**Product**
An indoor, battery-driven guided vehicle with a six-axis collaborative arm. It carries two trays of work between stations.

**Who needs it and why**
- Automation integrators who link machines in factories that change their products often.
- Today people push trolleys and load the machines by hand. Integrators want a few vehicles on site soon, and must be able to alter trays and tools themselves.

**Work**
- 200 kg spread over the two trays; 8 kg lifted by the tool.
- The work has flat, airtight tops.
- The arm reaches all of both trays, and 400 mm out from the middle of either side at tray height.

**Travel**
- 30 m/min, slopes up to 3°, stopping within 10 mm of the mark.
- 8 hours on a charge.
- Up to 1,600 mm long and 950 mm wide. When parked, the arm stays inside that outline.
- 400 kg empty, for the sites' goods lifts.

**Must fit**
- Stations take trays of 790 x 426 mm from the vehicle's side, on a surface 584 mm above the floor.
- 48 V charging contacts beside the stations, 400 mm above the floor.
- Magnetic guide tape and floor codes.
- Tool face to ISO 9409-1-50-4-M6.

**Environment and safety**
- Dry factory halls, 5 to 40 °C, with people walking about.
- ISO 3691-4 for the vehicle, ISO 10218 for the arm.
- A trapped person can be freed, and a dead vehicle moved, by hand.

**Volume and cost**
- 50 a year.
- A middle-priced product: cost matters, but less than uptime and early delivery.

**Maker**
- A machine builder with machining, sheet-metal, welding and assembly shops. Its suppliers offer castings, forgings, mouldings, extrusions, printed parts, springs, circuit boards, coatings, and stock drive and control components.

The designer's answer:

**What has to be moved and held**

I size the drive for 644 kg: 200 kg of load and an estimated 444 kg of vehicle. On 3° the slope pulls with 644 x 9.81 x 0.0523 = 330 N. Rolling resistance at 2 % adds 126 N, so the wheels must give about 456 N.

The arm's worst case is level at full reach. With the cups 1.195 m from the shoulder, 8 kg alone asks 94 N m. The links and tool bring that to about 200 N m, by estimated masses.

**Two trays with the arm between them**

The trays lie across the vehicle, so their 790 mm fits a body 800 wide. Turned lengthwise, two trays and a 344 mm bridge for the arm would need 1,924 mm, over the limit of 1,600.

With the arm at one end, the far tray's corner would be about 1,190 mm from its axis. In the middle that distance is 750. An upper arm of 480, a forearm of 470 and a wrist step of 117 reach 1,067 from the shoulder, or 1,084 from the base axis with the side offsets. That suits the middle place. From the end, the far corner would need the arm almost straight, even with the cups 128 beyond the last wrist's axis.

The shoulder axis is 776 above the floor. With the tool pointing down, the last wrist is 144 above the cups, so over the tray pads it works at about 754, almost level with the shoulder.

**Wheels that stay down at the foot of a ramp**

Two driven wheels at mid-length turn the vehicle on the spot, and four castors carry the corners. Rigid driven wheels would hang in the air at the foot of a ramp: with castors 520 mm away, the gap is 520 x tan 3° / 2 = 13.6 mm. Each drive therefore rides on a swing arm with 15 mm of travel each way.

The spring acts 302 mm from the pivot and the wheel 150, so 512 N of spring gives 1,030 N at the tyre. The drive's own weight brings it to about 1,200 N. At a friction of 0.4 the pair can pull 960 N.

Each wheel needs 23 N m on the slope. A 1.9 N m servo through a 40 to 1 hub gearbox gives 68 N m at 90 % efficiency. At 2,000 rpm a 200 mm tyre runs 31 m/min.

**Handing over a tray that stands aside**

A belt on a flat bed needs one motor roller and one idler per deck. A roller deck at 75 mm pitch would need about ten driven rollers. The guides stand 428 apart and flare by 12 at both ends, so they take in a tray standing 13 aside, against the 10 allowed.

A full tray weighs about 113 kg. At a friction of 0.2 the belt needs 222 N, and the roller's rated 4.5 N m gives 225 N at 20 mm radius. That is close; the roller's peak is twice as much. Bare aluminium, at a friction of about 0.3, would ask 333 N, so the bed has a PTFE coating.

Two sensors place the tray, and a sprung bolt locks it without power during travel.

From 20 to 40 °C the tray's acetal nest plate grows 1.2 mm more than its aluminium base. It is fixed at its middle and slides under its end screws.

**Six joints in three sizes**

A planetary gear with 3 arc minutes of play would let the wrist move 0.9 mm at full reach. I choose 100 to 1 strain wave reducers with crossed roller bearings, driven by hollow motors. Supply and bus wires pass through the middle of each joint.

- Base and shoulder: 2.7 N m x 100 x 0.8 = 216 N m, against 200 held by the shoulder. The base carries no weight moment on a level floor.
- Elbow: 1.25 N m gives 100 N m, against about 95.
- Wrists: 0.42 N m gives 33 N m, against about 27 in the worst pose.

The wrist motors work at about 16 kPa of air-gap shear, against 7.4 in the large ones. I count their rating as a short-time figure. All continuous ratings need the motor supplier's confirmation.

Spring-applied brakes hold every joint when power fails, with 300, 150 and 45 N m. The arm tubes are 6061, 114 and 70 mm across with 3 mm walls. A brake stop of 375 N m puts about 15 MPa on the upper one's bored end and about 45 at its pin holes, against a yield of 240.

**Shapes that suit fifty a year**

The joint housings are hollow T shapes. Milling them from solid would waste most of the block, and die-casting tools would not pay. Sand-cast A356 needs only patterns and core boxes, and one wrist housing serves three joints. The reducer and motor seats are machined afterwards.

The caps are sintered PA12, without tools. Panels and doors are laser-cut DC01, folded where needed, because moulded covers would tie up money in tools and resist changes.

The chassis is welded S235 box section with 5 mm walls, which take one diameter of M5 thread. The arm pad's seat is milled after welding, since welding pulls the plate out of flat.

**Gripping and tool changes**

Two 50 mm suction cups hold 88 N each at 0.8 bar, so the pair holds 2.2 times the weight of 8 kg. A latching valve with check valves keeps the vacuum through a stop. The cups, camera and ring light share one plate on the ISO flange, which comes off with four screws once its plugs and tubes are undone.

**Stops, power and cables**

Obstacle sensors slow the vehicle to 0.15 m/s, then stop it. At that speed 644 kg carries 7 J, which the tyres' 960 N take up in 8 mm; the bumper's 23 mm of rubber leave the drives 0.1 s to respond, which is to be tested. At full speed it carries 80 J, which takes 84 mm.

Stop buttons and bumpers act through a safety controller on the wheel drives, the arm's brake supply and the contactors.

A 48 V, 100 Ah lithium iron phosphate battery holds 4.8 kWh, or 600 W for 8 hours. Power and signals run in separate floor ducts.

Five cables and two vacuum tubes run outside the arm, where they can be changed quickly. They limit the base to ±180° and wrist 2 to ±90°.

**Building and servicing**

The chassis is welded, machined and coated first. Castors, drives, harness and electrics follow, then bridge, pad and foot. The conveyors are built aside and lowered on.

Upper arm and forearm are finished on the bench, where a straight driver reaches their radial screws. The arm is then set on its foot, and the panels come last.

The battery slides out behind the service door. A lever there frees both wheel brakes without power. It springs shut when let go, as 330 N of slope beats 126 N of rolling resistance and a freed vehicle would roll away. A selector and hold-to-run button behind the screen door open the arm's brakes one at a time.

**Check against the brief**

The model that follows does not have the lighter chassis, the larger cups, the safety scanners or the second battery demanded below, and all of them hold up its release.

- Size: met; 1,426 mm of 1,600 over the bumpers and 823 of 950 over the charging contacts. The parked arm stays inside, within about 290 mm of the middle sideways and 520 lengthwise.
- Mass: missed; about 444 kg by estimate against 400. The welded chassis is the first place to save. Its tube walls and floor plate must lose 44 kg and whatever the changes below add, which takes inserts for the threads and a new sum of its stiffness; as the 444 kg are an estimate, the first vehicle must be weighed.
- Tray load: to be tested, because the belt drive has little margin; a bed friction above 0.2 takes a stronger motor roller.
- Lifting 8 kg: grip met for still, centred work held level; in motion it is missed. A margin of 2 leaves only 176 / 16 - 9.81 = 1.2 m/s² for braking on the way down, and half of that sideways at a friction of 0.5, so larger cups must be sized for the hardest stop, when the base's brake closes, and set further apart than now; they cover more nests. Holding at full reach is to be tested, with gentle acceleration there and only short holds in the wrists' worst pose. The shoulder has only 8 % to spare and the elbow 5, so the arm must be weighed first, and larger motors fitted if that or the supplier's ratings use it up.
- Reach: met in distance; 811 mm is needed at the side and 1,084 available. Paths round decks and hoses are to be tested.
- Speed and slope: met by calculation; 31 m/min against 30, and 68 N m against 23.
- Stopping within 10 mm and 8 hours: to be tested.
- Tray height, charging height and tool face: met; the belt lies at 584 mm and the contacts at 400, and the flange has four M6 on 50 mm, a 31.5 mm recess and a 6 mm pin hole.
- Tape and codes: sensors fitted; reading to be tested.
- Temperature: met for the tray's growth, 0.6 mm toward each end into a gap of 1; motors and electronics to be tested.
- Safety standards: missed. The bumpers alone do not stop the vehicle from full speed, and the obstacle sensors have no safety rating. The sensors must be safety laser scanners of performance level d, which cost more and need more room; their places and the openings they look through have to be worked out. All else in the standards is to be assessed.
- Freeing by hand: provided for the wheels without power; the pushing force is to be tested, with one hand on the wheels' lever. Missed for the arm, whose brakes open only while the battery supplies them. A small second battery must feed the arm's brakes and their controls when the main one is dead or switched off; its size, its place and a circuit that wakes the brakes but never the drives have to be worked out.
- Altering trays and tools: provided; the nest pads lie loose, and a nest plate comes off with six screws.
- Cost and delivery: not costed or scheduled; suppliers must be asked for prices and lead times, with the changes above.

One more point is open: nests of neighbouring stations on a tray are only 49 or 50 mm apart, centre to centre. Work wide enough for a 50 mm cup cannot fill them all. The buyer must be asked how wide the work is, and the nests spaced to suit it and the larger cups.

design.py (build123d, millimetres) builds the pieces and their assembly, and ends with product, the parts list, where each made piece names the folder of its shop programs. Its other words: bodies: what moves as one, the first standing still; joins: how the copies of a body hold; joints: a tree, each at 0 in the pose drawn; stops: copies that meet at the end of a range; couples: gears, screws, belts and cables; rolls: how it runs on the floor; springs: their two ends; cables: drawn only; order: each copy with the way it comes from, and how far; show: about six seconds of the product at work; along: threaded on before the wire is fixed; carries: the load of its use; yearly: how many are made in a year; spec: the ratings, loads, sizes and flows of such a product; drives: what moves each axis; tools: tool points with their payload; tolerances: datums, sizes and fits that matter, by piece. Part 1 of 5:

FILE: design.py
"""Logistics robot: a six-axis collaborative arm on a guided vehicle with two tray conveyors."""
from collections import defaultdict
from functools import cache
from math import asin, cos, degrees, radians, sin, sqrt, tan
from types import SimpleNamespace as Sizes

from build123d import *


# ---------------------------------------------------------------- sizes of the body
WIDTH, BODY_LENGTH, LENGTH, CORNER = 800, 1340, 1426, 25
SHEET, BEND_RADIUS, SEAM = 2, 3, 2
EDGE_BREAK = 0.25  # on the cut edges that a hand meets: milled on pad, rails and guides, brushed on what is too large for the tumbler
SIDE, END = WIDTH / 2, BODY_LENGTH / 2
SKIRT_Z, PANEL_Z, BAND_Z = (40, 96), (100, 533), (533, 581)  # the trays pass 3 above the band
RETURN_Y = 597  # the end panels wrap round the corners this far
SIDE_SCREWS = [(560, 513), (227, 513), (560, 250), (227, 250), (168, 429), (168, 305)]
RETURN_SCREW_Y, RETURN_SCREW_Z, SKIRT_SCREW_Z = 614, (241, 385), 65
DOOR_W, DOOR_H, DOOR_Z = 678, 250, 373
HINGE_X, HINGE_Z, HINGE_SCREWS, HINGE_RISE = 340, (295, 437), (13, 13), 4
LATCH_X, LATCH_SCREW, LATCH_PLAY = -303, 30, 0.3
DOOR_STOP = (660, 24)  # a strip behind the lower edge of each door
SWITCH_X, SWITCH_SCREW = 247, 35
RECESS_W, RECESS_H, RECESS_DEPTH, RECESS_Z = 512, 150, 45, 369
SCREEN_SCREWS, STOP_AT, ISOLATOR_AT, SOUNDER_AT = (95, 40), (150, 404), (-175, 392), (152, 332)
COVER_W, COVER_H, COVER_SCREWS = 372, 86, [(-148, 178), (0, 178), (148, 178), (-178, 118), (178, 118)]
LAMP_X, LAMP_Z = 322, 515
DOCK_Y, DOCK_Z, DOCK_SCREW, CHARGE_Z, CHARGE_SCREW = 345, 385, 58, 400, 84
BUMPER_LENGTH, BUMPER_Z, BUMPER_LEAD_X, CARRIER, EDGE_H, EDGE_RAIL = 746, 53, 40, (20, 20, 3), 24, 10  # 23 of rubber stand before the metal
CARRIER_SCREWS, EDGE_SCREWS, EDGE_SCREW_Y = (-240, -122, 122, 240), (-300, 0, 300), END + CARRIER[0] - EDGE_RAIL / 2
DOOR_HOLDER, POST_HOLDER, HOLDER_LOOP = (296, 378), (RETURN_SCREW_Y, RETURN_SCREW_Z[0]), (26, 18, 18)  # the cables of each door hang between two loops

# chassis
TUBE, WIDE_TUBE, TUBE_WALL, TUBE_RADIUS = 40, 80, 5, 7  # the wall takes one diameter of M5
FRAME_X, FRAME_Y, FRAME_Z = SIDE - SHEET, END - SHEET, (45, PANEL_Z[1])
INNER_X, INNER_Y, POST_X = FRAME_X - TUBE, FRAME_Y - TUBE, FRAME_X - TUBE / 2
CORNER_POST_Y, MID_POST_Y, CROSS_LENGTH = INNER_Y - WIDE_TUBE / 2, 196, 746
TOP_TUBE_Z, LOW_TUBE_Z = FRAME_Z[1] - TUBE / 2, FRAME_Z[0] + TUBE / 2
FLOOR_Z, FLOOR_T, FLOOR_LENGTH, WELL_X, WELL_Y = 128, 10, 1250, 95, 110
FLOOR_HOLE, FLOOR_HOLES, SLEEVE_HOLE = 30, (-595, -90, 90, 595), 8  # cable ways
FLOOR_TOP = FLOOR_Z + FLOOR_T
ARM_PLATE, PAD_SEAT, PAD_SEAT_CORNER, WHEEL_SILL_Z = (360, 348, 25), (272, 252, 1), 12, 240  # with a side panel off, a tyre comes out under the middle sill
CASTOR_X, CASTOR_Y, CASTOR_HOLES, CASTOR_D, CASTOR_TRAIL, CASTOR_T = 262, 520, (80, 60), 100, 38, 6
BACKPLATE_Y, BACKPLATE_Z, BACKPLATE_T, BACKPLATE_SCREWS = MID_POST_Y + WIDE_TUBE / 2, (180, 485), 6, (200, 465)
OBSTACLE_SCREW, TAPE_SCREW = 27, 70
EAR, EAR_T, HEAVY_EAR_T = 12, 3, 5  # mounting flanges of the electrical units
BATTERY, BATTERY_Y, BATTERY_Z, BATTERY_SCREW, BATTERY_PLUG = (440, 380, 190), -390, 262, (240, 315), (90, 24, 40)  # it slides out over the service door's sill
BATTERY_FRONT = BATTERY_Y - BATTERY[1] / 2
RUNNER, RUNNER_X, RUNNER_Y, BEARER_T, BEARER_Y = (30, 3), BATTERY[0] / 2 + 4, (-625, -195), 8, (BATTERY_FRONT + HEAVY_EAR_T, -245)
TOW_HOLE, TOW_AT = 20, (120, 595)  # for two shackles, behind the screen end's access cover

# cable ways: two lidded ducts along the floor, power at +x and signals at -x; a trough and a lacing bar before the backplate; screwed loops on floor, posts and cross tubes
DUCT, DUCT_WALL, DUCT_X, DUCT_Y, DUCT_GAP, DUCT_SCREWS = (60, 38), 2, 57, (-545, 325), (-210, -115), (-520, -280, -40, 300)
LID_LENGTH, TROUGH, TROUGH_GAP, TROUGH_SCREWS = 215, (620, 150), 56, (-270, 0, 270)
LIDS_Y, TROUGH_Y = (DUCT_Y[0], DUCT_Y[0] + LID_LENGTH + 1, DUCT_Y[1] - LID_LENGTH), DUCT_Y[1] + TROUGH[1] / 2
LACING, LACING_Z, LACING_POSTS, LACING_OUT = (740, 20, 6), 285, (-360, -185, 185, 360), 100
WIDE_LOOP, RISER_Y, TUBE_HOLDERS, RECESS_HOLDERS, SERVO_LEAD_X = (40, 25, 18), SIDE_SCREWS[-1][0], (-260, -100, 60, 220), (-100, 60, 220), 172
RUN_X, RUN_Z = INNER_X - HOLDER_LOOP[1], FLOOR_TOP + HOLDER_LOOP[1]
# releases of the brakes, on the corner posts beside the latches
RELEASE_Z, RELEASE_SCREW, RELEASE_ASIDE, RELEASE_BODY, RELEASE_ARM, RELEASE_THROW, RELEASE_X = 350, 50, 16, (44, 76, 28), (14, 110, 8), 60, 128

# travel drive
WHEEL_D, TYRE_W, RIM_D, HUB_D, RIM_PCD, WHEEL_RATIO = 200, 50, 172, 120, 140, 40
AXLE_Z, SWING_X, SWING_T, GEARBOX_PCD, SERVO_PCD, SERVO_PILOT = WHEEL_D / 2, 268, 12, 104, 90, 70
RIM_FROM = 32  # from the middle of the swing arm
PIVOT_Y, PIVOT_Z, PIVOT_D, LUG_T = -150, 95, 16, 10
BOSS_D, BOSS_LENGTH, BOSS_WALL, BUSH_LENGTH, PIVOT_PAD = 32, 58, 7, 20, 26
# the wheels follow the floor 15 up and down; the foot of a 3 degree ramp asks for 13.6
WHEEL_TRAVEL, DROOP_Y, BUMP_Y, NOSE_Z, TAIL_Z = 15, -220, 205, (90, 110), (50, 84)
SWING = round(degrees(asin(WHEEL_TRAVEL / -PIVOT_Y)), 1)
SPRING_Y, SPRING_D, SPRING_WIRE, SPRING_COILS, SPRING_FITTED, SPRING_FREE = 152, 66, 6, 11, 130, 223  # 5.5 N/mm; 1200 N on each tyre, and 850 at full droop
SEAT, SEAT_T, SEAT_TAB, SPRING_WAY = 70, 8, (46, 12), 76
SPRING_CAP, SPRING_CAP_HOLE, SPRING_RECESS, SPRING_BOLT = (130, 80, 10), 30, 3, 52
SEAT_Z = TAIL_Z[1] + SEAT_T

# decks
DECK_Y, RAIL_GAP, RAIL_W, RAIL_H, RAIL_LENGTH, RAIL_CORNER = 422, 436, 28, 50, 780, 17
RAIL_SCREWS, BAND_SCREWS, BAND_SCREW_Z = (-303, -112, 112, 303), (-285, 285), 549
ROLLER_D, ROLLER_X, ROLLER_Z, ROLLER_SHAFT, ROLLER_FLATS, BELT_T, BELT_W = 38, 368, 563, 12, 10, 2, 416
SLOT_X, SLOT_DEPTH, BED_LENGTH, BED_T, BED_GROOVE = (345, 382), 12, 670, 6, 5
V_GUIDE, V_PLAY = (5, 3, 3), 0.5  # root, tip and height of the rib inside the belt; it runs in grooves of both rollers and the bed
# the motor roller's lead leaves its shaft between the belt's strands, and goes down in a pocket behind the rail's face
ROLLER_LENGTH, LEAD_SIDE, LEAD_X, LEAD_POCKET, LEAD_POCKET_CORNER = 420, 214, 318, ((312, 342), 36, 6), 6
LEAD_Y = DECK_Y - (RAIL_GAP + LEAD_POCKET[2]) / 2
BELT_TOP = ROLLER_Z + ROLLER_D / 2 + BELT_T
BED_Z = BELT_TOP - BELT_T - BED_T / 2 - 0.1
GUIDE_W, GUIDE_H, FLARE, FLARE_ANGLE = 32, 20, 12, 15  # the guides take in a tray that stands 13 aside; the vehicle stops within 10
GUIDE_DOWELS, GUIDE_DOWEL, DOWEL_SLOT = (-253, 168), (6, 30), 9  # the rail takes the first in a hole and the second in a slot, which leaves their distance free
DOWEL_DEPTH = GUIDE_DOWEL[1] - GUIDE_H + 1
DECK_Z = FRAME_Z[1] + RAIL_H + GUIDE_H
TRAY_SENSOR_X, LOCK_BOLT, LOCK_STROKE, LOCK_NOTCH, HOME_WINDOW = 325, 8, 12, (14, 15), 2  # two sensors and a bolt in each inner guide
NOTCH_X = [k * (TRAY_SENSOR_X + HOME_WINDOW + LOCK_NOTCH[0] / 2) for k in (-1, 0, 1)]
TRAY_LENGTH, TRAY_W, TRAY_BASE_T, TRAY_T, TRAY_BAR_W = 790, 426, 6, 15, 40
NEST_LENGTH = TRAY_LENGTH - 2 * TRAY_BAR_W - 2
STATIONS = [(x, y) for x in (-260, -87, 87, 260) for y in (-112, 112)]
NEST, NEST_CORNER, NEST_DEPTH, NEST_PITCH, KEY_SIZE, INSERT_PLAY = 28, 4.5, 12, (124, 90), (112, 10), 0.5
NESTS = [(x + i * NEST_PITCH[0] / 2, y + k * NEST_PITCH[1] / 2) for x, y in STATIONS for i in (-1, 1) for k in (-1, 1)]
BAR_SCREWS, NEST_SCREWS, PAD_GRIP = (-200, -172, -144, 144, 172, 200), (680, 60), 5
NEST_SLOT, NEST_SINK, KEY_SLOT = (8, 5.5), (13.5, 11, 8), (114, 10.5)  # the acetal plate is fixed at its middle, and slides under its end screws and round the keys as it warms
STOP_BOX, STOP_POCKET, STOP_CORNER, STOP_BOX_SCREW = (52, 32, 36), (32, 26, 32), 5.5, 21
BRIDGE_W, BRIDGE_Z, BRIDGE_SCREWS = 344, FRAME_Z[1] + ARM_PLATE[2], (320, 300)
HOSE_HOLES = [(-250, -20, 50), (-335, -70, 26), (-335, 60, 26)]
SENSOR_HOLE, ANTENNA_X = (335, 0, 26), 250
PAD, PAD_BOLTS, PAD_SINK, PAD_BORE = (260, 240, 77), (220, 200), (18, 11), 90
PAD_TOP = BRIDGE_Z - PAD_SEAT[2] + PAD[2]

# ---------------------------------------------------------------- sizes of the arm
SHOULDER_Z, UPPER_ARM, FOREARM = 776, 480, 470
BASE_ANGLE, SHOULDER_LEAN, FOREARM_LEAN, TOOL_ANGLE = 214, 7, 24, 160
FULL_RANGE = [-360, 360]  # of the bare arm's joints, but for the elbow
CAMERA_LIMITS = [-170, 70]  # the safe limits of wrist 3 that belong to this tool: its camera meets wrist 1 from 80, and its bracket wrist 2 from 97 and -182
# the safe limits that belong to the outer hose bundle; it lets wrist 1 turn further by as much as the elbow has opened
HOSE_LIMITS = {"base": [-180, 180], "wrist 1": [-135, 135], "wrist 1 ahead of elbow": 30, "wrist 2": [-90, 90]}
GAP, BAND_T, LEAD_IN, ROOT, CAP_SLANT, CAP_WALL, BOARD_T, RATIO = 1, 1.2, 0.5, 2.2, 15, 2.5, 1.6, 100
SLIDE_FIT, GLUE_GAP, DOWEL_FIT, BEARING_FIT, BEARING_BOND = 0.07, 0.04, 0.03, 0.012, 0.024  # on the diameter
PILOT_FIT, PLATE_FIT, CARTRIDGE_FIT, HUB_FIT, RELIEF = 0.015, 0.025, 0.2, 0.06, 0.4  # on the diameter; spline and bearing plate share one ground seat, which centres the wave generator within 0.02
SHAFT_FLAT, CAP_GAP, CAP_SEAT, GASKET_T, WAVE_GAP, BEARING_LIP, RING_HUB, READER_GAP = 0.6, 2.2, 5, 3, 1, 2.2, 4.5, 0.5
SEAM_RING_T = 0.5  # the PTFE ring runs free in a joint's gap
PIN_D, CLOCK_PIN, CLOCK_SLOT, PLUG_SLOT = 4, (3.5, 5, 8), (4.05, 6), (13, 6)  # the pin under a socket's mouth, its depth in the spigot and its length
# Both screw circles of a reducer have twelve places: ten screws of class 10.9, set with thread locker to 9, 6.4, 3.9 and 2.2 kN (M6 to M3), and two pin holes of the screws' diameter.
# A brake stop gives 375, 188 and 56 N m; friction of 0.15 alone holds 470, 250 and 100 at the output, and 575, 280 and 110 at the housing.
CIRCLE_PLACES, HOUSING_DOWELS, OUTPUT_DOWELS = 12, (3, 8), (0, 6)
# At each face a pilot centres and one diamond pin clocks. Its lands look along the circle, so its hole may lie 0.12 nearer to the axis or further from it
DIAMOND_FIT, DIAMOND_LAND, DIAMOND_WAIST = 0.02, 0.2, 0.7  # the head is so much under its size; its lands and its waist, in diameters
SHANK_STEP, SHANK_FIT, SHANK_SUNK, OUTPUT_SHANK, VENT = 1, 0.02, 0.25, 5, 3  # the shank is one size larger and is pressed in under the face, so the mating piece shuts it in
HUB_LIP, HUB_FLAT, HUB_SCREW_ANGLES = 1.5, 0.4, (90, 180)  # the wave generator's hub
SEAL_SUNK, TRACK_HRC, TRACK_DEPTH = 0.5, 55, 0.5  # under the lip of its DIN 3760 seal a rotor shaft is induction hardened, then plunge ground
# Along a joint, z runs from the output seam to the cap
# motor: the stator's diameter, its stack, its length over the winding, its bore, the rotor's bore, and the rim that the stator seats on
LARGE = Sizes(
    name="large", r=70, length=186, to_branch=86, cap=44, cap_edge=9, socket=130, socket_depth=15, stock=2, radial=(16, 5, 12), band=13,
    frame=32, gear_d=110, pitch_d=81.3, race_d=88, race_end=19, teeth=(41, 55), gear_flange=8, bolts=(5, 30, 120), output=(6, 16, 70), pilot=30, hub=(9, 4, 6),
    plate_t=4, flange_t=5, bulkhead_t=12, cartridge_d=105, front_bearing=61, rear=127, rear_t=9, flange_floor=-6.5,
    bearing=("6806", 30, 42, 7), seal=(38, 4), shaft_bore=24, tube=(20, 1.5), tube_bearing=("6704", 20, 27, 4),
    motor=(100, 42, 54, 75, 62, 2.2), stack=69, rotor_seat=30, brake=(80, 22, 3), standoffs=(68, 36), winding_r=43, lead_r=30, wire=4.2, core=2.8, way=57,
    torque=2.7, rpm=2500, gear_torque=(137, 216), peak=333, brake_torque=3, brake_watts=15, grams=(520, 620, 1050, 110, 315, 1050, 420, 420))
MEDIUM = Sizes(
    name="medium", r=58, length=150, to_branch=64, cap=35, cap_edge=8, socket=106, socket_depth=12, stock=2, radial=(12, 4, 12), band=11,
    frame=25, gear_d=85, pitch_d=63.5, race_d=68, race_end=15, teeth=(34, 44), gear_flange=6, bolts=(4, 25, 96), output=(5, 16, 52), pilot=26, hub=(9, 4, 6),
    plate_t=4, flange_t=4, bulkhead_t=10, cartridge_d=87, front_bearing=50, rear=100, rear_t=9, flange_floor=-7.5,
    bearing=("6805", 25, 37, 7), seal=(33, 4), shaft_bore=20, tube=(17, 1.5), tube_bearing=("6703", 17, 23, 4),
    motor=(82, 28, 38, 62, 50, 2), stack=57, rotor_seat=20, brake=(76, 16, 3), standoffs=(68, 29), winding_r=35, lead_r=30, wire=4.2, core=2.8, way=47,
    torque=1.25, rpm=3500, gear_torque=(67, 108), peak=157, brake_torque=1.5, brake_watts=10, grams=(240, 280, 530, 90, 170, 475, 210, 290))
SMALL = Sizes(
    name="small", r=41, length=112, to_branch=56, cap=22, cap_edge=6, socket=73, socket_depth=12, stock=1.5, radial=(12, 4, 10), band=11,
    frame=17, gear_d=60, pitch_d=43.2, race_d=47, race_end=11, teeth=(26.5, 33), gear_flange=5, bolts=(3, 20, 66), output=(4, 12, 35), pilot=18, hub=(7.5, 3, 5),
    plate_t=3, flange_t=3, bulkhead_t=7, cartridge_d=56, front_bearing=37, rear=73, rear_t=7, flange_floor=-6.5,
    bearing=("6803", 17, 26, 5), seal=(23, 3), shaft_bore=13, tube=(12, 1), tube_bearing=("6701", 12, 18, 4),
    motor=(50, 14, 22, 35, 26, 1.6), stack=47, rotor_seat=15, brake=(55, 10, 2), standoffs=(48, 22), winding_r=21, lead_r=21, wire=2.8, core=1.8, way=31.5,
    torque=0.42, rpm=4000, gear_torque=(24, 39), peak=54, brake_torque=0.45, brake_watts=6, grams=(90, 95, 220, 35, 60, 112, 49, 92))
for j in (LARGE, MEDIUM, SMALL):
    j.neck, j.room = j.r - BAND_T, j.socket / 2 - j.stock
    j.plate, j.shaft_start = j.teeth[1], j.teeth[0] - j.hub[0] + HUB_LIP
    j.flange = j.plate + j.plate_t
    j.bulkhead = j.flange + j.flange_t
    j.rear_bearing = j.rear - 1 - WAVE_GAP - j.bearing[3]
    j.tail, j.brake_hub = j.bearing[1] - 1 - GLUE_GAP, j.rear + j.brake[2] + 3.5
    j.board = j.rear + j.brake[2] + j.standoffs[1]
    j.ring_t = 3 if j is SMALL else 4
    j.washer_t, j.washer_free = (0.3, 1.8) if j is SMALL else (0.4, 2.5)
    j.joint_ring = j.board - 2 - j.ring_t
    j.motor_ring = j.joint_ring - RING_HUB - 1 - j.ring_t
    j.shaft_end = j.motor_ring + j.ring_t - j.tube_bearing[3] - 1
    j.flange_face = -GAP - j.socket_depth
    j.cap_pcd = 2 * j.room + 1.5
    j.board_size = Sizes(name="small", d=62, flat=27, hole=16, pcd=48, ring=26, plug=(14, 22, 9)) if j is SMALL else Sizes(name="large", d=84, flat=38, hole=24, pcd=68, ring=40, plug=(16, 28, 12))
# a housing: its joint, the length of its branch, the radius at the branch's mouth, the blend into the barrel
HOUSINGS = {"Base": (LARGE, 116, LARGE.neck, 10), "Shoulder": (LARGE, 86, 75 - BAND_T, 2.5), "Elbow": (MEDIUM, 72, MEDIUM.neck, 2.5), "Wrist": (SMALL, 60, SMALL.neck, 6)}
CORE_BLEND = 14  # inside the base housing the core follows the wide blend, so that the wall stays even there
STANDOFF_ANGLE, LEAD_ANGLE, BRAKE_LEAD_ANGLE, SET_SCREW_ANGLE, READER_ANGLES = 60, 135, 225, 210, (90, 270)
BUS_PIN, BUS_PINS = 2, [(-1.6, 3), (-1.6, -3)]  # plus and minus, about the middle of the bus connector
FOOT_D, FOOT_FLANGE, FOOT_SEAT, FOOT_POCKET, FOOT_PCD, FOOT_DOWELS, FOOT_BORE = 176, 22, 18, 14, 156, 152, 120
FOOT_H = SHOULDER_Z - LARGE.to_branch - GAP - PAD_TOP
UPPER_TUBE_D, FORE_TUBE_D, ARM_WALL, PLUG_LENGTH, SEAT_CUT = 114, 70, 3, 25, 0.3
FLOOR_GAP = 0.4  # a tube's ring seats on the socket's mouth, and its spigot stays so far off the floor
# an end ring of a tube: the joint whose socket it fits, its diameter and its height
LOWER_RING, UPPER_RING, FORE_RING = (LARGE, 2 * (HOUSINGS["Shoulder"][2] + BAND_T), 14), (MEDIUM, 2 * MEDIUM.r, 4), (SMALL, 2 * SMALL.r, 12)
BEND_DROP, BEND_REACH, BEND_NECK = 66, 72, 14
UPPER_TUBE_LENGTH = UPPER_ARM - HOUSINGS["Shoulder"][1] - HOUSINGS["Elbow"][1] - LOWER_RING[2] - UPPER_RING[2]
FORE_TUBE_LENGTH = FOREARM - BEND_REACH - HOUSINGS["Wrist"][1] - 2 * FORE_RING[2]
TIES, TIE_HEAD_ANGLE, HOSE_OFFSET, HOSE_R, HOSE_TWIST, HOSE_LAY = (123, 137, 248, 333, 357), 110, (-73, -22), 18, 165, 10
TUBE_DROP = ((-110, -55.5, 80), (-75, -55.5, 10))  # the vacuum tubes come down beside the camera
# tool flange ISO 9409-1-50-4-M6
TOOL_FLANGE_H, ISO_D, ISO_PCD, ISO_RECESS, ISO_DEPTH, ISO_DOWEL, TOOL_PORT_Z = 26, 63, 50, 31.5, 6.2, 6, -15.5
TOOL_T, TOOL_REACH, TOOL_W, HEAD_X, HEAD_Y, HEAD_BLOCK, HEAD_SCREW = 10, (-70, 186), 70, 128, NEST_PITCH[0] / 2, (46, 44, 30), 16
SPIGOT_SHANK, PORT_D, PORT_PITCH, PORT_DEPTH = 20, 9.73, 0.907, 7.5  # the air ports are G1/8
CUP_D, CUP_H, CUP_NECK, CUP_WALL, CUP_POST, CUP_HOLLOW, CUP_HEX, CUP_BORE = 50, 16, 7, 3, 8, 4.4, (14, 5), 4
VALVE_X, VALVE_SCREW, CAMERA_X, BRACKET_X, BRACKET_SCREW, BRACKET_T, LIGHT_D = 168, 22, -125, -54, 14, 4, 136

# ---------------------------------------------------------------- features that many pieces share
PITCH = {3: 0.5, 4: 0.7, 5: 0.8, 6: 1, 8: 1.25, 10: 1.5, 12: 1.75}
CLEAR = {3: 3.4, 4: 4.5, 5: 5.5, 6: 6.6, 8: 9, 10: 11}
CLINCH = {3: (4.2, 6.3, 1.5), 4: (5.4, 7.9, 2)}  # hole, body and height of self-clinching nuts
X, Y, Z = Vector(1, 0, 0), Vector(0, 1, 0), Vector(0, 0, 1)
ON_FLOOR = (Align.CENTER, Align.CENTER, Align.MIN)
HOLE_TABLE = []  # the drilled holes of the piece built last


def at(origin, z=Z, x=None):
    """A place whose z axis points out of a face."""
    return Plane(origin=origin, z_dir=z, x_dir=x or (Y if abs(Vector(z).X) > 0.9 else X - Vector(z) * Vector(z).dot(X))).location


def circle_of(count, d, z, start=0, way=Z):
    return [at((d / 2 * cos(a), d / 2 * sin(a), z), way) for a in (radians(start + 360 * k / count) for k in range(count))]


def corners_of(w, h, z, way=Z, x=0, y=0):
    return [at((x + i * w / 2, y + k * h / 2, z), way) for i in (-1, 1) for k in (-1, 1)]


def round_the_rim(j, r, z):
    """The radial screws of a socket; z is its mouth, and the socket lies below."""
    return [Rot(0, 0, 360 * (k + 0.5) / j.radial[0]) * at((r, 0, z - j.band / 2 - 0.5), X) for k in range(j.radial[0])]


def clock_pin(j, z=0):
    """Where the pin stands in a spigot that enters a socket with its mouth at z."""
    return at(((j.socket - SLIDE_FIT) / 2, 0, z - CLOCK_PIN[0]), X)


def outline(points):
    """A closed outline. A third number rounds that corner, or chamfers it if negative."""
    if sum(a[0] * b[1] - b[0] * a[1] for a, b in zip(points, points[1:] + points[:1])) < 0:
        points = points[::-1]
    with BuildSketch() as sketch:
        Polygon(*[p[:2] for p in points], align=None)
        for u, v, size in (p for p in points if len(p) == 3):
            corner = sketch.vertices().sort_by_distance((u, v, 0))[0]
            fillet(corner, size) if size > 0 else chamfer(corner, -size)
    return sketch.sketch


def turned(points, mode=Mode.ADD):
    """Revolves an outline of (radius, z) about Z."""
    revolve(Plane.XZ * outline(points), Axis.Z, mode=mode)


def ring(outer, inner, z0, z1, mode=Mode.ADD, edge=0):
    turned([(r / 2, z, -edge)[:3 if edge else 2] for r, z in ((inner, z0), (outer, z0), (outer, z1), (inner, z1))], mode)


def block(x, y, z, radius=0, mode=Mode.ADD):
    """A block between pairs of coordinates, its upright edges rounded; a single number is a centred size."""
    x, y = (v if isinstance(v, tuple) else (-v / 2, v / 2) for v in (x, y))
    extrude(Plane.XY.offset(z[0]) * outline([(u, v, radius)[:3 if radius else 2] for u, v in ((x[0], y[0]), (x[1], y[0]), (x[1], y[1]), (x[0], y[1]))]), z[1] - z[0], mode=mode)


def pins(places, d, depth, mode=Mode.SUBTRACT):
    """Plain cylinders from each place inward."""
    with Locations(*places):
        Cylinder(d / 2, depth, align=(Align.CENTER, Align.CENTER, Align.MAX), mode=mode)


def drilled(places, d, depth, blind=False, tap=False, sink=0, ream=False, pitch=None):
    """Drilled holes. A blind one ends in the drill's point, three pitches under its thread."""
    pitch = pitch or PITCH.get(d)
    core, floor = (round(d - pitch, 1), depth + 3 * pitch) if tap else (d, depth)
    side = [(sink / 2, 0), (d / 2, (d - sink) / 2)] if sink else [(d / 2, 0)]
    side += [(d / 2, -depth)] + [(core / 2, -depth), (core / 2, -floor)] * (blind and tap)
    with BuildPart() as drill:
        turned([(0, 0), *side, (0, -floor - 0.3 * core if blind else -depth)])
    with Locations(*places):
        add(drill.part, mode=Mode.SUBTRACT)
    HOLE_TABLE.extend(Sizes(place=p, d=d, core=core, depth=depth, floor=floor, blind=blind, tap=tap, sink=sink, ream=ream, pitch=pitch) for p in places)


def tapped(places, m, depth, blind=False, pitch=None):
    drilled(places, m, depth, blind, tap=True, pitch=pitch)


def slots(places, length, width, depth):
    """Slots with round ends, along each place's x axis and from it inward."""
    with BuildSketch(*places) as sketch:
        SlotOverall(length, width)
    extrude(sketch.sketch, -depth, mode=Mode.SUBTRACT)


def countersunk(places, m, depth):
    drilled(places, CLEAR[m], depth, sink=2.24 * m)


def folded(points, t=SHEET, radius=BEND_RADIUS):
    """The section of a bent sheet, from the corners of its outer face; the sheet lies to the left."""
    corners = [Vector(*p) for p in points]
    left = [Z.cross(b - a).normalized() for a, b in zip(corners, corners[1:])]
    inner = [c + (a + b) * (t / (1 + a.dot(b))) for c, a, b in zip(corners, left[:1] + left, left + left[-1:])]
    rounded = lambda row, r: [(p.X, p.Y, r)[:3 if 0 < k < len(row) - 1 else 2] for k, p in enumerate(row)]
    return outline(rounded(corners, radius + t) + rounded(inner, radius)[::-1])


def break_edges(part, size):
    """Chamfers the long square edges of a cut piece, and the arcs that run on from them; 0 leaves the blank as it is cut."""
    normals = defaultdict(list)
    for face in part.faces():
        for edge in face.edges().filter_by(GeomType.LINE):
            normals[edge].append(face.normal_at(edge @ 0.5))
    if size:
        chamfer([edge for edge, row in normals.items() if edge.length > 2 * SHEET and abs(row[0].dot(row[-1])) < 0.1], size)


def box_tube(w, h, length, plane):
    """Box section, centred on the plane."""
    with BuildSketch() as section:
        RectangleRounded(w, h, TUBE_RADIUS)
        RectangleRounded(w - 2 * TUBE_WALL, h - 2 * TUBE_WALL, TUBE_RADIUS - TUBE_WALL, mode=Mode.SUBTRACT)
    extrude(plane * section.sketch, length / 2, both=True)


def hexagon(across, z0, z1, mode=Mode.ADD):
    r = across / 2 / cos(radians(30))
    extrude(Plane.XY.offset(z0) * outline([(r * cos(radians(a)), r * sin(radians(a))) for a in range(0, 360, 60)]), z1 - z0, mode=mode)


# ---------------------------------------------------------------- standard parts
def make_screw(standard, m, length):
    shank = [(0, -length), (m / 2, -length, -min(0.12 * m, 0.6))]
    with BuildPart() as part:
        if standard == "ISO4762":
            r, top, key = {3: 5.5, 4: 7, 5: 8.5, 6: 10, 8: 13, 10: 16}[m] / 2, m, {3: 2.5, 4: 3, 5: 4, 6: 5, 8: 6, 10: 8}[m]
            turned([*shank, (m / 2, 0), (r, 0), (r, top, -m / 10), (0, top)])
        elif standard == "ISO7380":
            r, top, key = {3: 5.7, 4: 7.6, 5: 9.5, 6: 10.5}[m] / 2, 0.55 * m, {3: 2, 4: 2.5, 5: 3, 6: 4}[m]
            turned([*shank, (m / 2, 0), (r, 0), (r, 0.15 * top), (0.85 * r, 0.55 * top), (0.45 * r, top), (0, top)])
        else:
            top, key = 0, {3: 2, 4: 2.5, 5: 3, 6: 4}[m]
            turned([*shank, (m / 2, -0.62 * m), (1.12 * m, 0), (0, 0)])
        hexagon(key, top - (0.55 if standard == "ISO4762" else 0.38) * m, top, Mode.SUBTRACT)
    return part.part


def make_bolt(m, length, across, head):
    with BuildPart() as part:
        turned([(0, -length), (m / 2, -length, -0.6), (m / 2, 0), (0, 0)])
        hexagon(across, 0, head)
    return part.part


def make_set_screw(m, length):
    with BuildPart() as part:
        turned([(0, -length), (m / 2, -length, -0.12 * m), (m / 2, 0), (0, 0)])
        hexagon(m / 2, -0.39 * length, 0, Mode.SUBTRACT)
    return part.part


def make_nut(m, across, height):
    with BuildPart() as part:
        hexagon(across, 0, height)
        pins([at((0, 0, height))], m, height)
    return part.part


def make_lock_nut(m, across, height):
    with BuildPart() as part:
        hexagon(across, 0, height)
        turned([(0, height), (0.47 * across, height), (0.4 * across, 1.2 * m), (0, 1.2 * m)])
        pins([at((0, 0, 1.2 * m))], m, 1.2 * m)
    return part.part


def make_clinch_nut(m):
    hole, body, height = CLINCH[m]
    with BuildPart() as part:
        turned([(m / 2, -0.9), (hole / 2, -0.9), (hole / 2, 0), (body / 2, 0), (body / 2, height), (m / 2, height)])
    return part.part


def make_ring(outer, inner, height, edge=0):
    """Bushes, seals, bands, washers, rotors, bearing rings and encoder rings."""
    with BuildPart() as part:
        ring(outer, inner, 0, height, edge=edge)
    return part.part


def make_bearing_ring(bore, outside, width, outer):
    r, ridge, mid = bore / 2 + (outside - bore) / 6 + 0.05 * outer, (outside - bore) / 6, width / 2
    seat = (outside if outer else bore) / 2
    with BuildPart() as part:
        turned([(seat, 0, -0.3), (r, 0), (r, mid - ridge), (r + ridge, mid), (r, mid + ridge), (r, width), (seat, width, -0.3)])
    return part.part


def make_dowel(d, length):
    with BuildPart() as part:
        turned([(0, 0), (d / 2, 0, -d / 10), (d / 2, length, -d / 10), (0, length)])
    return part.part


def make_diamond_pin(d, shank, head):
    """A round shank below z = 0, and a smaller head that is relieved to two lands, at +y and -y."""
    r, land, waist = (d - DIAMOND_FIT) / 2, DIAMOND_LAND * d / 2, DIAMOND_WAIST * d / 2
    edge, seat = sqrt(r * r - land * land), (d + SHANK_STEP + SHANK_FIT) / 2
    with BuildPart() as part:
        turned([(0, -shank), (seat, -shank, -d / 10), (seat, 0), (r, 0), (r, head, -d / 10), (0, head)])
        for i in (-1, 1):
            extrude(outline([(i * waist, 0), (i * land, edge), (i * land, d), (i * d, d), (i * d, -d), (i * land, -d), (i * land, -edge)]), head, mode=Mode.SUBTRACT)
    return part.part


def make_wave_washer(outer, inner, t):
    wave = (WAVE_GAP + 0.2 - t) / 2
    rim = lambda d: Edge.make_spline([(d / 2 * cos(a), d / 2 * sin(a), wave * (1 + cos(3 * a)) - 0.1) for a in map(radians, range(0, 360, 10))], periodic=True)
    with BuildPart() as part:
        extrude(Face.make_surface_from_curves(rim(inner), rim(outer)), t, Z)
    return part.part


def make_standoff(length, m=3, across=5.5, stud=8):
    with BuildPart() as part:
        hexagon(across, 0, length)
        pins([at((0, 0, 0))], m, stud, Mode.ADD)
        pins([at((0, 0, length))], m, 2.5 * m)
    return part.part


# ---------------------------------------------------------------- the joints
def cap_plane(j):
    return Plane(origin=(0, 0, j.length - j.cap), x_dir=(cos(radians(CAP_SLANT)), 0, sin(radians(CAP_SLANT))), z_dir=(-sin(radians(CAP_SLANT)), 0, cos(radians(CAP_SLANT))))


def cap_screws(j, rise=0):
    """Where the cap's three screws pass the slanted rim, or so far above it."""
    return [p * Pos(0, 0, p.position.X * tan(radians(CAP_SLANT))) for p in circle_of(3, j.cap_pcd, j.length - j.cap + rise, STANDOFF_ANGLE)]


def screws_and_dowels(places, dowels):
    """The x of each pin's place points away from the axis."""
    return [p for k, p in enumerate(places) if k not in dowels], [at(p.position, -Z, Vector(p.position.X, p.position.Y)) for p in (places[k] for k in dowels)]


def housing_circle(j, z):
    """The screws that hold circular spline, bearing plate and cartridge to the bulkhead, and the pins: the first clocks the spline, the second enters the bulkhead."""
    return screws_and_dowels(circle_of(CIRCLE_PLACES, j.bolts[2], z, 180 / CIRCLE_PLACES, -Z), HOUSING_DOWELS)


def output_circle(j, z):
    """The screws and the pin holes of the output bearing; the flange uses the first hole."""
    return screws_and_dowels(circle_of(CIRCLE_PLACES, j.output[2], z, 0, -Z), OUTPUT_DOWELS)


def output_pin(j):
    """On the face of the output flange that meets the bearing."""
    return output_circle(j, 1)[1][0] * Rot(180, 0, 0)


def branch_mouth(kind):
    j, branch = HOUSINGS[kind][:2]
    return at((branch, 0, j.to_branch), X, Z)


def test_port(kind):
    """Between cap and seam band of shoulder and elbow; a set screw blanks it after the leak test."""
    j, _, mouth, _ = HOUSINGS[kind]
    return [at((j.r + 1.7, 0, j.to_branch + mouth))] * (kind in ("Shoulder", "Elbow"))


def housing_skin(kind, extra=0):
    """Barrel and branch, blended; extra lengthens all three ends."""
    j, branch, mouth, blend = HOUSINGS[kind]
    root = [(j.socket / 2, 0), (mouth, branch - j.band)] if mouth > j.neck else [(j.neck, 0)]
    with BuildPart() as part:
        with Locations(Pos(0, 0, -extra) * Rot(0, 0, 180)):
            Cylinder(j.r, j.length + 2 * extra, align=ON_FLOOR)
        axis = Plane(origin=(0, 0, j.to_branch), x_dir=Z, z_dir=Y)
        revolve(axis * outline([(0, 0), *root, (mouth, branch + extra), (0, branch + extra)]), Axis((0, 0, j.to_branch), X))
        fillet(part.edges().filter_by(GeomType.BSPLINE), blend)
    return part.part


def housing_room(kind, extra=0):
    """What the core leaves: both rooms, less the bulkhead and the bosses for the cap's screws."""
    j, branch = HOUSINGS[kind][:2]
    low, high, waist = j.bulkhead - j.stock, j.bulkhead + j.bulkhead_t, j.cartridge_d / 2 - j.stock
    with BuildPart() as bulkhead:
        block((-j.r, j.r - 2), 2 * j.r, (low, high))
    with BuildPart() as bosses:
        with Locations(*cap_screws(j)):
            Cylinder(4, 30)
            with Locations((0, 0, -15)):
                Cone(1, 4, 5, align=(Align.CENTER, Align.CENTER, Align.MAX))
        split(bisect_by=cap_plane(j).offset(1.5), keep=Keep.BOTTOM)
    with BuildPart() as part:
        throat = [branch_mouth(kind) * Pos(0, 0, extra)], 2 * j.room - 1, branch + extra, Mode.ADD
        if kind == "Base":
            # the blend runs out just inside the barrel's wall, and spares the reducer's seat and the bulkhead
            with Locations(Rot(0, 0, 180)):
                Cylinder(j.room - 0.2, j.length, align=ON_FLOOR)
            pins(*throat)
            fillet(part.edges().filter_by(GeomType.BSPLINE), CORE_BLEND)
            block(2 * j.length, 2 * j.length, (j.plate - j.gear_flange, j.to_branch), mode=Mode.SUBTRACT)
        pins(*throat)
        add(bulkhead.part, mode=Mode.SUBTRACT)
        barrel = outline([(0, -extra), (j.room, -extra), (j.room, low, ROOT), (waist, low), (waist, high), (j.room, high, ROOT), (j.room, j.length + extra), (0, j.length + extra)])
        revolve(Rot(0, 0, 180) * (Plane.XZ * barrel), Axis.Z)
        add(bosses.part, mode=Mode.SUBTRACT)
    return part.part


def clock_slot(j, z=0, mode=Mode.SUBTRACT):
    """Takes the spigot's pin, so that each link goes on one way only."""
    block((j.socket / 2 - 1, j.r + 6), CLOCK_SLOT[0], (z - CLOCK_SLOT[1], z), mode=mode)


def socket_cutter(j):
    """A socket below z = 0, with its lead-in."""
    with BuildPart() as part:
        turned([(0, 0), (j.socket / 2 + LEAD_IN, 0), (j.socket / 2, -LEAD_IN), (j.socket / 2, -j.socket_depth), (0, -j.socket_depth)])
        clock_slot(j, mode=Mode.ADD)
    return part.part


def make_housing(kind):
    j, branch, mouth, _ = HOUSINGS[kind]
    m, (bolts, dowels), through = j.bolts[0], housing_circle(j, j.bulkhead), j.bulkhead_t + ROOT + 0.5
    with BuildPart() as part:
        add(housing_skin(kind))
        add(housing_room(kind, 1), mode=Mode.SUBTRACT)
        split(bisect_by=cap_plane(j), keep=Keep.BOTTOM)
        # seats of reducer and cartridge
        seat, wide, step, end = j.cartridge_d / 2, (j.socket + RELIEF) / 2, j.plate - j.gear_flange, j.bulkhead + j.bulkhead_t + 1
        turned([(0, 0), (wide + LEAD_IN, 0), (wide, LEAD_IN), (wide, step), (j.socket / 2, step), (j.socket / 2, j.bulkhead), (seat, j.bulkhead, -LEAD_IN), (seat, end), (0, end)], Mode.SUBTRACT)
        tapped(cap_screws(j, 1), 3, 10, blind=True)
        add(branch_mouth(kind) * socket_cutter(j), mode=Mode.SUBTRACT)
        tapped(bolts, m, through)
        drilled(dowels[1:], m + DOWEL_FIT, through, ream=True)
        countersunk([branch_mouth(kind) * p for p in round_the_rim(j, mouth, 0)], j.radial[1], mouth - j.socket / 2 + 1)
        for port in test_port(kind):
            tapped([port * Pos(0, 0, 3)], 3, mouth - j.room + 4)
    return part.part


def make_cap(j):
    low, inside = j.length - 2 * j.cap - 5, j.r - CAP_WALL
    with BuildPart() as room:
        turned([(0, j.length - CAP_WALL), (inside, j.length - CAP_WALL, j.cap_edge - CAP_WALL), (inside, low), (0, low)])
        # three posts, which stand on the housing's bosses, clear of the board
        pins(circle_of(3, j.cap_pcd, j.length, STANDOFF_ANGLE), 8.5, j.length)
    with BuildPart() as gap:
        ring(2 * j.r + 2, 2 * inside - 0.1, low, j.length)
        split(bisect_by=cap_plane(j).offset(CAP_GAP), keep=Keep.BOTTOM)
    with BuildPart() as part:
        turned([(0, j.length), (j.r, j.length, j.cap_edge), (j.r, low), (0, low)])
        split(bisect_by=cap_plane(j), keep=Keep.TOP)
        add([room.part, gap.part], mode=Mode.SUBTRACT)
        pins(cap_screws(j, CAP_SEAT + j.length), 6.2, j.length)
        pins(cap_screws(j, CAP_SEAT), CLEAR[3], 2 * CAP_SEAT)
    return part.part


def make_cap_gasket(j):
    """Drawn at its free height; the cap squeezes it by a quarter."""
    with BuildPart() as part:
        ring(2 * j.r - 0.2, 2 * (j.r - CAP_WALL) + 0.2, 0, j.length)
        split(bisect_by=cap_plane(j), keep=Keep.TOP)
        split(bisect_by=cap_plane(j).offset(GASKET_T), keep=Keep.BOTTOM)
    return part.part

def make_cartridge(j):
    """The cup that holds the stator; the rear bearing slides in it against a wave washer, and a slot passes the motor's plug."""
    m, (bolts, dowels) = j.bolts[0], housing_circle(j, j.flange)
    stator, stack, rim = (j.motor[0] + GLUE_GAP) / 2, j.stack + j.motor[1], j.motor[5]
    wall, seat = (j.cartridge_d - CARTRIDGE_FIT) / 2, (j.bearing[2] + PILOT_FIT) / 2
    with BuildPart() as part:
        turned([(stator, j.flange, -0.5), (j.socket / 2 - 0.2, j.flange, -0.3), (j.socket / 2 - 0.2, j.bulkhead, -0.6), (wall, j.bulkhead), (wall, j.rear, -0.8),
                (seat - BEARING_LIP, j.rear), (seat - BEARING_LIP, j.rear - 1), (seat, j.rear - 1), (seat, j.rear - j.rear_t, -0.4), (stator - rim, j.rear - j.rear_t), (stator - rim, stack), (stator, stack)])
        drilled(bolts, CLEAR[m], j.flange_t)
        drilled(dowels, m + SHANK_STEP, j.flange_t, ream=True)
        tapped(circle_of(3, j.standoffs[0], j.rear, STANDOFF_ANGLE), 3, 7.5, blind=True)
        slots([Rot(0, 0, LEAD_ANGLE) * at((j.winding_r, 0, j.rear), Z, Y)], *PLUG_SLOT, j.rear_t + 0.5)
    return part.part


def make_bearing_plate(j):
    """Closes the cartridge and holds seal and front bearing; its rim is centred in the circular spline's seat, and its pilot centres the cartridge."""
    m, (bolts, dowels) = j.bolts[0], housing_circle(j, j.plate)
    seat, rim, hub_end, pilot = (j.bearing[2] + BEARING_BOND) / 2, (j.socket - PLATE_FIT) / 2, j.front_bearing + j.bearing[3], j.motor[0] / 2 - 0.01
    with BuildPart() as part:
        turned([(j.seal[0] / 2, j.plate, -0.3), (rim, j.plate, -0.3), (rim, j.flange, -0.5), (pilot, j.flange), (pilot, j.flange + 2.5, -0.5), (seat + 3, j.flange + 2.5),
                (seat + 3, hub_end, -0.4), (seat, hub_end, -0.4), (seat, j.front_bearing), (j.seal[0] / 2, j.front_bearing)])
        drilled(bolts, CLEAR[m], j.plate_t)
        drilled(dowels, m + SHANK_STEP, j.plate_t, ream=True)
    return part.part


def make_rotor_shaft(j):
    """Hollow. The bearings are pressed on ground seats and the rotor is bonded; the wave generator slides on a ground seat with two flats, and the brake hub on a flat."""
    (hub, seat, _), bore, rotor = (d / 2 for d, _, _ in shaft_seats(j)), j.shaft_bore / 2, (j.motor[4] - GLUE_GAP) / 2
    tail, front, back, end = j.tail / 2, j.front_bearing + j.bearing[3], j.stack + j.motor[1], j.shaft_end
    with BuildPart() as part:
        turned([(bore, j.shaft_start), (hub, j.shaft_start, -0.3), (hub, j.plate), (seat, j.plate, -0.2), (seat, front), (seat + 1.4, front), (seat + 1.4, back - j.rotor_seat),
                (rotor, back - j.rotor_seat, -0.5), (rotor, back), (rotor + 1.5, back), (rotor + 1.5, back + 2), (seat + 1.4, back + 2), (seat + 1.4, j.rear_bearing), (seat, j.rear_bearing),
                (seat, j.rear, -0.2), (tail, j.rear), (tail, end, -0.3), (bore, end)])
        block((-j.r, shaft_flat(j)), 2 * j.r, (j.rear + 1, end), mode=Mode.SUBTRACT)
        with Locations(*hub_screws(j, 0)):
            Box(j.hub[0] - HUB_LIP, j.r, 2, align=ON_FLOOR, mode=Mode.SUBTRACT)
    return part.part


def shaft_seats(j):
    """The ground seats of the rotor shaft, as (diameter, from, to)."""
    seat = j.bearing[1] + BEARING_FIT
    return [(j.bearing[1] - 1 - PILOT_FIT, j.shaft_start, j.plate), (seat, j.plate, j.front_bearing + j.bearing[3]), (seat, j.rear_bearing, j.rear)]


def shaft_flat(j):
    """The x of the flat that drives the brake hub."""
    return SHAFT_FLAT - (j.bearing[1] - 1) / 2


def hub_screws(j, out):
    """The two set screws of the wave generator's hub, so far out from the shaft's flats."""
    return [Rot(0, 0, angle) * at(((j.bearing[1] - 1) / 2 - HUB_FLAT + out, 0, (j.shaft_start + j.teeth[0]) / 2), X, Z) for angle in HUB_SCREW_ANGLES]


def make_encoder_hub(j):
    """Pressed on the rotor shaft's end and drawn off for service. It keeps the brake hub on, and carries the motor's encoder ring and the cable tube's bearing, both bonded."""
    _, tube, outside, width = j.tube_bearing
    grip, seat, web, r, top = (j.tail - HUB_FIT) / 2, (outside + BEARING_BOND) / 2, (tube + outside) / 4, (j.bearing[1] + 4 - GLUE_GAP) / 2, j.motor_ring + j.ring_t
    with BuildPart() as part:
        turned([(grip, j.brake_hub, -0.3), (r + 0.5, j.brake_hub, -0.3), (r + 0.5, j.motor_ring), (r, j.motor_ring), (r, top, -0.3), (seat, top, -0.3), (seat, top - width), (web, top - width), (web, j.shaft_end), (grip, j.shaft_end)])
    return part.part


def make_cable_tube(j):
    """Ground to slide in its bearing. Turns with the output, carries its encoder ring and keeps the wires off the rotor shaft."""
    with BuildPart() as part:
        ring(j.tube[0] - PILOT_FIT, j.tube[0] - 2 * j.tube[1], 0, j.joint_ring + j.ring_t - j.flange_floor)
    return part.part


def ring_screw(j):
    """The set screw in the hub of the joint's encoder ring."""
    return at(((j.tube[0] - PILOT_FIT) / 2 + 5, 0, -RING_HUB / 2), X)


def make_joint_ring(j):
    with BuildPart() as part:
        ring(j.board_size.ring, j.tube[0], 0, j.ring_t)
        ring(j.tube[0] + 10, j.tube[0], -RING_HUB, 0)
        pins([ring_screw(j) * Pos(0, 0, 1)], 3, 7)
    return part.part


def make_output_flange(j):
    """Screwed and pinned to the output bearing; its rim is the spigot for the next socket."""
    (m, _, pcd), (bolts, _) = j.output, output_circle(j, j.flange_floor)
    rim, pocket, bore = (j.socket - SLIDE_FIT) / 2, pcd / 2 + m + 1, j.tube[0] / 2 + 0.01
    with BuildPart() as part:
        turned([(bore, j.flange_floor, -0.5), (pocket, j.flange_floor), (pocket, j.flange_face), (rim, j.flange_face, -0.5), (rim, -0.2, -0.3), (j.race_d / 2 - 1, -0.2), (j.race_d / 2 - 1, 1),
                (j.pilot / 2 - 0.02, 1), (j.pilot / 2 - 0.02, 7, -0.5), (bore, 7)])
        drilled(bolts, CLEAR[m], 1 - j.flange_floor)
        drilled([output_pin(j)], VENT, 1 - j.flange_floor)
        drilled([output_pin(j)], m + SHANK_STEP, OUTPUT_SHANK + SHANK_SUNK, blind=True, ream=True)
        tapped(round_the_rim(j, rim, -GAP), j.radial[1], j.radial[2] - 2, blind=True)
        drilled([clock_pin(j, -GAP)], PIN_D, CLOCK_PIN[1] + 1, blind=True, ream=True)
    return part.part


def make_outer_race(j):
    r, mid = j.race_d / 2, j.race_end / 2 + 1
    with BuildPart() as part:
        turned([(r + 0.1, 2), (j.gear_d / 2, 2, -0.5), (j.gear_d / 2, j.race_end), (r + 0.1, j.race_end), (r + 0.1, mid + 3), (r + 3.1, mid), (r + 0.1, mid - 3)])
    return part.part


def make_inner_race(j):
    m, (bolts, dowels) = j.output[0], output_circle(j, 1)
    r, mid = j.race_d / 2, j.race_end / 2 + 1
    with BuildPart() as part:
        turned([(j.pilot / 2, 1, -0.5), (r, 1), (r, mid - 3), (r + 3, mid), (r, mid + 3), (r, j.race_end), (j.pilot / 2, j.race_end)])
        pins(bolts, m, j.race_end - 2)
        pins(dowels, m + DOWEL_FIT, j.race_end - 2)
    return part.part


def make_circular_spline(j):
    step = j.plate - j.gear_flange
    m, (bolts, dowels) = j.bolts[0], housing_circle(j, step)
    with BuildPart() as part:
        turned([(j.race_d / 2 + 2, j.race_end), (j.gear_d / 2, j.race_end), (j.gear_d / 2, step), ((j.socket - PILOT_FIT) / 2, step), ((j.socket - PILOT_FIT) / 2, j.plate, -0.5),
                (j.pitch_d / 2 + 0.05, j.plate), (j.pitch_d / 2 + 0.05, j.teeth[0]), (j.race_d / 2 + 2, j.teeth[0])])
        pins(bolts, CLEAR[m], j.gear_flange)
        pins(dowels, m + DOWEL_FIT, j.gear_flange)
    return part.part


def make_flexspline(j):
    r, floor = j.pitch_d / 2, j.race_end
    with BuildPart() as part:
        turned([(j.pilot / 2, floor), (0.65 * r, floor), (0.65 * r, floor + 2), (r - 0.05, floor + 2, 1.5), (r - 0.05, j.plate - 0.8), (r - 0.8, j.plate - 0.8), (r - 0.8, floor + 2.8, 0.8), (0.65 * r, floor + 2.8), (0.65 * r, floor + 4), (j.pilot / 2, floor + 4)])
    return part.part


def make_wave_generator(j):
    """Its hub slides on the rotor shaft by hand until its lip meets the shaft's end; the flexspline is pushed over it afterwards."""
    r, bore, (z0, z1), (reach, m, wall) = j.pitch_d / 2 - 0.85, j.bearing[1] / 2 - 0.5, j.teeth, j.hub
    hub = [(bore, j.shaft_start), (j.shaft_bore / 2, j.shaft_start), (j.shaft_bore / 2, z0 - reach), (bore + wall, z0 - reach, -LEAD_IN), (bore + wall, z0)]
    with BuildPart() as part:
        turned([*hub, (r, z0, -LEAD_IN), (r, z1 - 1), (0.72 * r, z1 - 1), (0.72 * r, z1 - 3), (bore + 2, z1 - 3), (bore + 2, z1 - 1), (bore, z1 - 1, -LEAD_IN)])
        pins(hub_screws(j, wall + 1), m, wall + 1)
    return part.part


def make_stator(j):
    d, stack, length, gap_d, _, rim = j.motor
    head = (length - stack) / 2
    with BuildPart() as part:
        ring(d, gap_d, 0, stack, edge=0.3)
        turned([(gap_d / 2 + 0.5, -head, 1.5), (d / 2 - rim - 0.3, -head, 1.5), (d / 2 - rim - 0.3, stack + head, 1.5), (gap_d / 2 + 0.5, stack + head, 1.5)])
    return part.part


def make_brake_body(j):
    d, height, foot = j.brake
    pcd = j.standoffs[0]
    with BuildPart() as part:
        ring(d, j.bearing[1] + 6, 0, height)
        ring(pcd - 13, 0, foot, foot + 3.2, Mode.SUBTRACT)
        for angle, r, width, floor in [(STANDOFF_ANGLE + a, pcd / 2 - 4.5, 9, foot) for a in (0, 120, 240)] + [(LEAD_ANGLE, j.lead_r - 2, 11, 0)]:
            extrude(Rot(0, 0, angle) * Pos(0, 0, floor) * outline([(r, -width / 2), (d, -width / 2), (d, width / 2), (r, width / 2)]), height, mode=Mode.SUBTRACT)
        pins(circle_of(3, pcd, foot, STANDOFF_ANGLE), CLEAR[3], foot)
    return part.part


def make_brake_disc(j):
    foot = j.brake[2]
    with BuildPart() as part:
        ring(j.bearing[1] + 4, j.bearing[1] - 1, 0, j.brake_hub - j.rear, edge=0.3)
        ring(j.standoffs[0] - 15, j.bearing[1], foot + 0.1, foot + 3.1)
        block((-j.bearing[1] / 2, shaft_flat(j) - 0.05), 0.45 * j.bearing[1], (1.2, foot + 3.2))
    return part.part


def make_drive_board(b):
    with BuildPart() as part:
        with BuildSketch():
            Circle(b.d / 2)
            split(bisect_by=Plane.YZ.offset(b.flat), keep=Keep.BOTTOM)
            Circle(b.hole / 2, mode=Mode.SUBTRACT)
            with PolarLocations(b.pcd / 2, 3, STANDOFF_ANGLE):
                Circle(1.6, mode=Mode.SUBTRACT)
            with Locations([(sum(b.plug[:2]) / 2 + x, y) for x, y in BUS_PINS]):
                Circle(BUS_PIN / 2, mode=Mode.SUBTRACT)
        extrude(amount=BOARD_T)
    return part.part


def make_reader(b, drop):
    """A sensing head that hangs under the board beside its ring."""
    with BuildPart() as part:
        block((b.ring / 2 + 1.5, b.ring / 2 + 5.5), 10, (-drop, 0))
        block((b.ring / 2 + READER_GAP, b.ring / 2 + 1.5), 6, (-drop, 3 - drop))
    return part.part


def make_bus_connector(b):
    x0, x1, height = b.plug
    with BuildPart() as part:
        block((x0, x1), 1.25 * height, (0, height), 0.5)
        block((x0 + 2, x1 - 2), 3, (height, height + 1))
    return part.part


# ---------------------------------------------------------------- foot, links and tool flange
def make_foot():
    j = LARGE
    with BuildPart() as part:
        turned([(FOOT_BORE / 2, 0, -1), (FOOT_D / 2, 0, -1), (FOOT_D / 2, FOOT_FLANGE, -2), (j.r, FOOT_FLANGE + 12), (j.r, FOOT_H - j.band - BAND_T), (j.neck, FOOT_H - j.band), (j.neck, FOOT_H),
                (j.socket / 2, FOOT_H, -0.5), (j.socket / 2, FOOT_H - j.socket_depth), (FOOT_BORE / 2, FOOT_H - j.socket_depth)])
        pins(circle_of(4, FOOT_PCD, FOOT_H, 45), FOOT_POCKET, FOOT_H - FOOT_SEAT)
        drilled(circle_of(4, FOOT_PCD, FOOT_SEAT, 45), CLEAR[8], FOOT_SEAT)
        drilled(circle_of(2, FOOT_DOWELS, 0, 0, -Z), 8 + DOWEL_FIT, 10, blind=True, ream=True)
        countersunk(round_the_rim(j, j.neck, FOOT_H), j.radial[1], 5)
        clock_slot(j, FOOT_H)
    return part.part


def tube_pins(tube, z):
    """Two pins through tube and plug; they clock a link's rings to each other and back up the bond."""
    return [at((0, k * tube / 2, z), Y * k) for k in (-1, 1)]


def make_tube_ring(j, d, height, tube):
    """A spigot for the socket below z = 0, a flare to the tube, and a plug that is bonded into it."""
    rim, plug = (j.socket - SLIDE_FIT) / 2, tube / 2 - ARM_WALL + SEAT_CUT - 0.05
    bore, tip = plug - 3.5, FLOOR_GAP - j.socket_depth
    flare = [(d / 2, 2), (tube / 2, height)] if d > tube + 4 else [(d / 2, height, -0.9)]
    wide = [(min(rim - 11, bore), tip, -1)]
    with BuildPart() as part:
        turned([*wide, (rim, tip, -0.5), (rim, 0), (d / 2, 0), *flare, (plug, height), (plug, height + PLUG_LENGTH, -0.8), (bore, height + PLUG_LENGTH)] + [(bore, 2), (rim - 11, 0)] * (rim - 11 < bore))
        tapped(round_the_rim(j, rim, 0), j.radial[1], rim - wide[0][0] + 0.5)
        drilled([clock_pin(j)], PIN_D, CLOCK_PIN[1] + 1, blind=True, ream=True)
        drilled([p * Pos(0, 0, plug - tube / 2) for p in tube_pins(tube, height + PLUG_LENGTH / 2)], PIN_D, plug - bore + 0.5, ream=True)
    return part.part


def make_arm_tube(d, length):
    """Both ends are bored for the plugs."""
    inside, seat, deep = d / 2 - ARM_WALL, d / 2 - ARM_WALL + SEAT_CUT, PLUG_LENGTH + 1
    with BuildPart() as part:
        turned([(seat, 0, -LEAD_IN), (d / 2, 0), (d / 2, length), (seat, length, -LEAD_IN), (seat, length - deep), (inside, length - deep), (inside, deep), (seat, deep)])
        drilled([p for z in (PLUG_LENGTH / 2, length - PLUG_LENGTH / 2) for p in tube_pins(d, z)], PIN_D, ARM_WALL + 0.5, ream=True)
    return part.part


def bend_mouth():
    return at((BEND_REACH, 0, -BEND_DROP), X, Z)


def bend_body(first, second, extra=0):
    """A quarter bend from radius first, under the elbow joint, to radius second, on the forearm's axis."""
    x, z = BEND_REACH - BEND_NECK + 2, -GAP - BEND_NECK
    with BuildPart() as part:
        for k in range(7):
            angle, share = radians(15 * k), (1 - cos(radians(30 * k))) / 2
            out = Vector(-cos(angle), 0, -sin(angle))
            centre = Vector(x, 0, z) + out * (x + (BEND_DROP + z - x) * share)
            with BuildSketch(Plane(origin=centre, x_dir=-out, z_dir=Vector(sin(angle), 0, -cos(angle)))):
                Circle(first + (second - first) * share)
        loft()
        pins([at((0, 0, extra - GAP))], 2 * first, BEND_NECK + extra, Mode.ADD)
        pins([bend_mouth() * Pos(0, 0, extra)], 2 * second, BEND_REACH - x + extra, Mode.ADD)
    return part.part


def make_forearm_bend():
    with BuildPart() as part:
        add(bend_body(MEDIUM.neck, SMALL.neck))
        add(bend_body(MEDIUM.room, SMALL.room - 0.5, 1), mode=Mode.SUBTRACT)
        for j, mouth in ((MEDIUM, at((0, 0, -GAP))), (SMALL, bend_mouth())):
            add(mouth * socket_cutter(j), mode=Mode.SUBTRACT)
            countersunk([mouth * p for p in round_the_rim(j, j.neck, 0)], j.radial[1], 5)
    return part.part


TOOL_PORT = at((-SMALL.r, 0, TOOL_PORT_Z), -X)


def make_tool_flange():
    j, face = SMALL, -TOOL_FLANGE_H
    with BuildPart() as part:
        turned([(0, TOOL_PORT_Z - 3), (11, TOOL_PORT_Z - 3), (11, -j.socket_depth), (j.socket / 2, -j.socket_depth), (j.socket / 2, 0, -0.5), (j.neck, 0), (j.neck, -j.band), (j.r, -j.band - BAND_T), (j.r, face + 5, -1.5),
                (ISO_D / 2, face + 5), (ISO_D / 2, face, -1), (ISO_RECESS / 2, face, -1), (ISO_RECESS / 2, face + ISO_DEPTH), (0, face + ISO_DEPTH)])
        tapped(circle_of(4, ISO_PCD, face, 45, -Z), 6, 8, blind=True)
        drilled(circle_of(1, ISO_PCD, face, 0, -Z), ISO_DOWEL, ISO_DEPTH + 0.6, blind=True, ream=True)
        drilled([TOOL_PORT], 4.5, j.r - 9)
        tapped([TOOL_PORT], 5, 6, blind=True, pitch=0.5)
        countersunk(round_the_rim(j, j.neck, 0), j.radial[1], 5)
        clock_slot(j)
    return part.part


def make_tool_socket():
    with BuildPart() as part:
        hexagon(7, 0, 2)
        turned([(0, -5), (2.5, -5), (2.5, 4), (3.2, 4), (3.2, 12, -0.5), (0, 12)])
    return part.part


def make_tie():
    """A cable tie round the upper arm and the hose bundle."""
    with BuildPart() as part:
        for grow, mode in ((1.2, Mode.ADD), (0, Mode.SUBTRACT)):
            extrude(stadium(UPPER_TUBE_D / 2 + grow, HOSE_R + grow, Vector(HOSE_OFFSET).length), 2.4, both=True, mode=mode)
        with PolarLocations(UPPER_TUBE_D / 2 + 3.5, 1, TIE_HEAD_ANGLE):
            Box(5, 8, 8)
    return part.part


def stadium(r0, r1, distance):
    """The outline round two circles on the x axis."""
    c = (r0 - r1) / distance
    s = (1 - c * c) ** 0.5
    with BuildSketch() as sketch:
        with BuildLine():
            a = ThreePointArc((r0 * c, r0 * s), (-r0, 0), (r0 * c, -r0 * s))
            b = ThreePointArc((distance + r1 * c, -r1 * s), (distance + r1, 0), (distance + r1 * c, r1 * s))
            Line(a @ 1, b @ 0)
            Line(b @ 1, a @ 0)
        make_face()
    return sketch.sketch


# ---------------------------------------------------------------- the tool; z = 0 is the flange's face, +x points to the suction heads
HEAD_SCREWS = [(HEAD_X + i * HEAD_SCREW, k * HEAD_Y) for i in (-1, 1) for k in (-1, 1)]
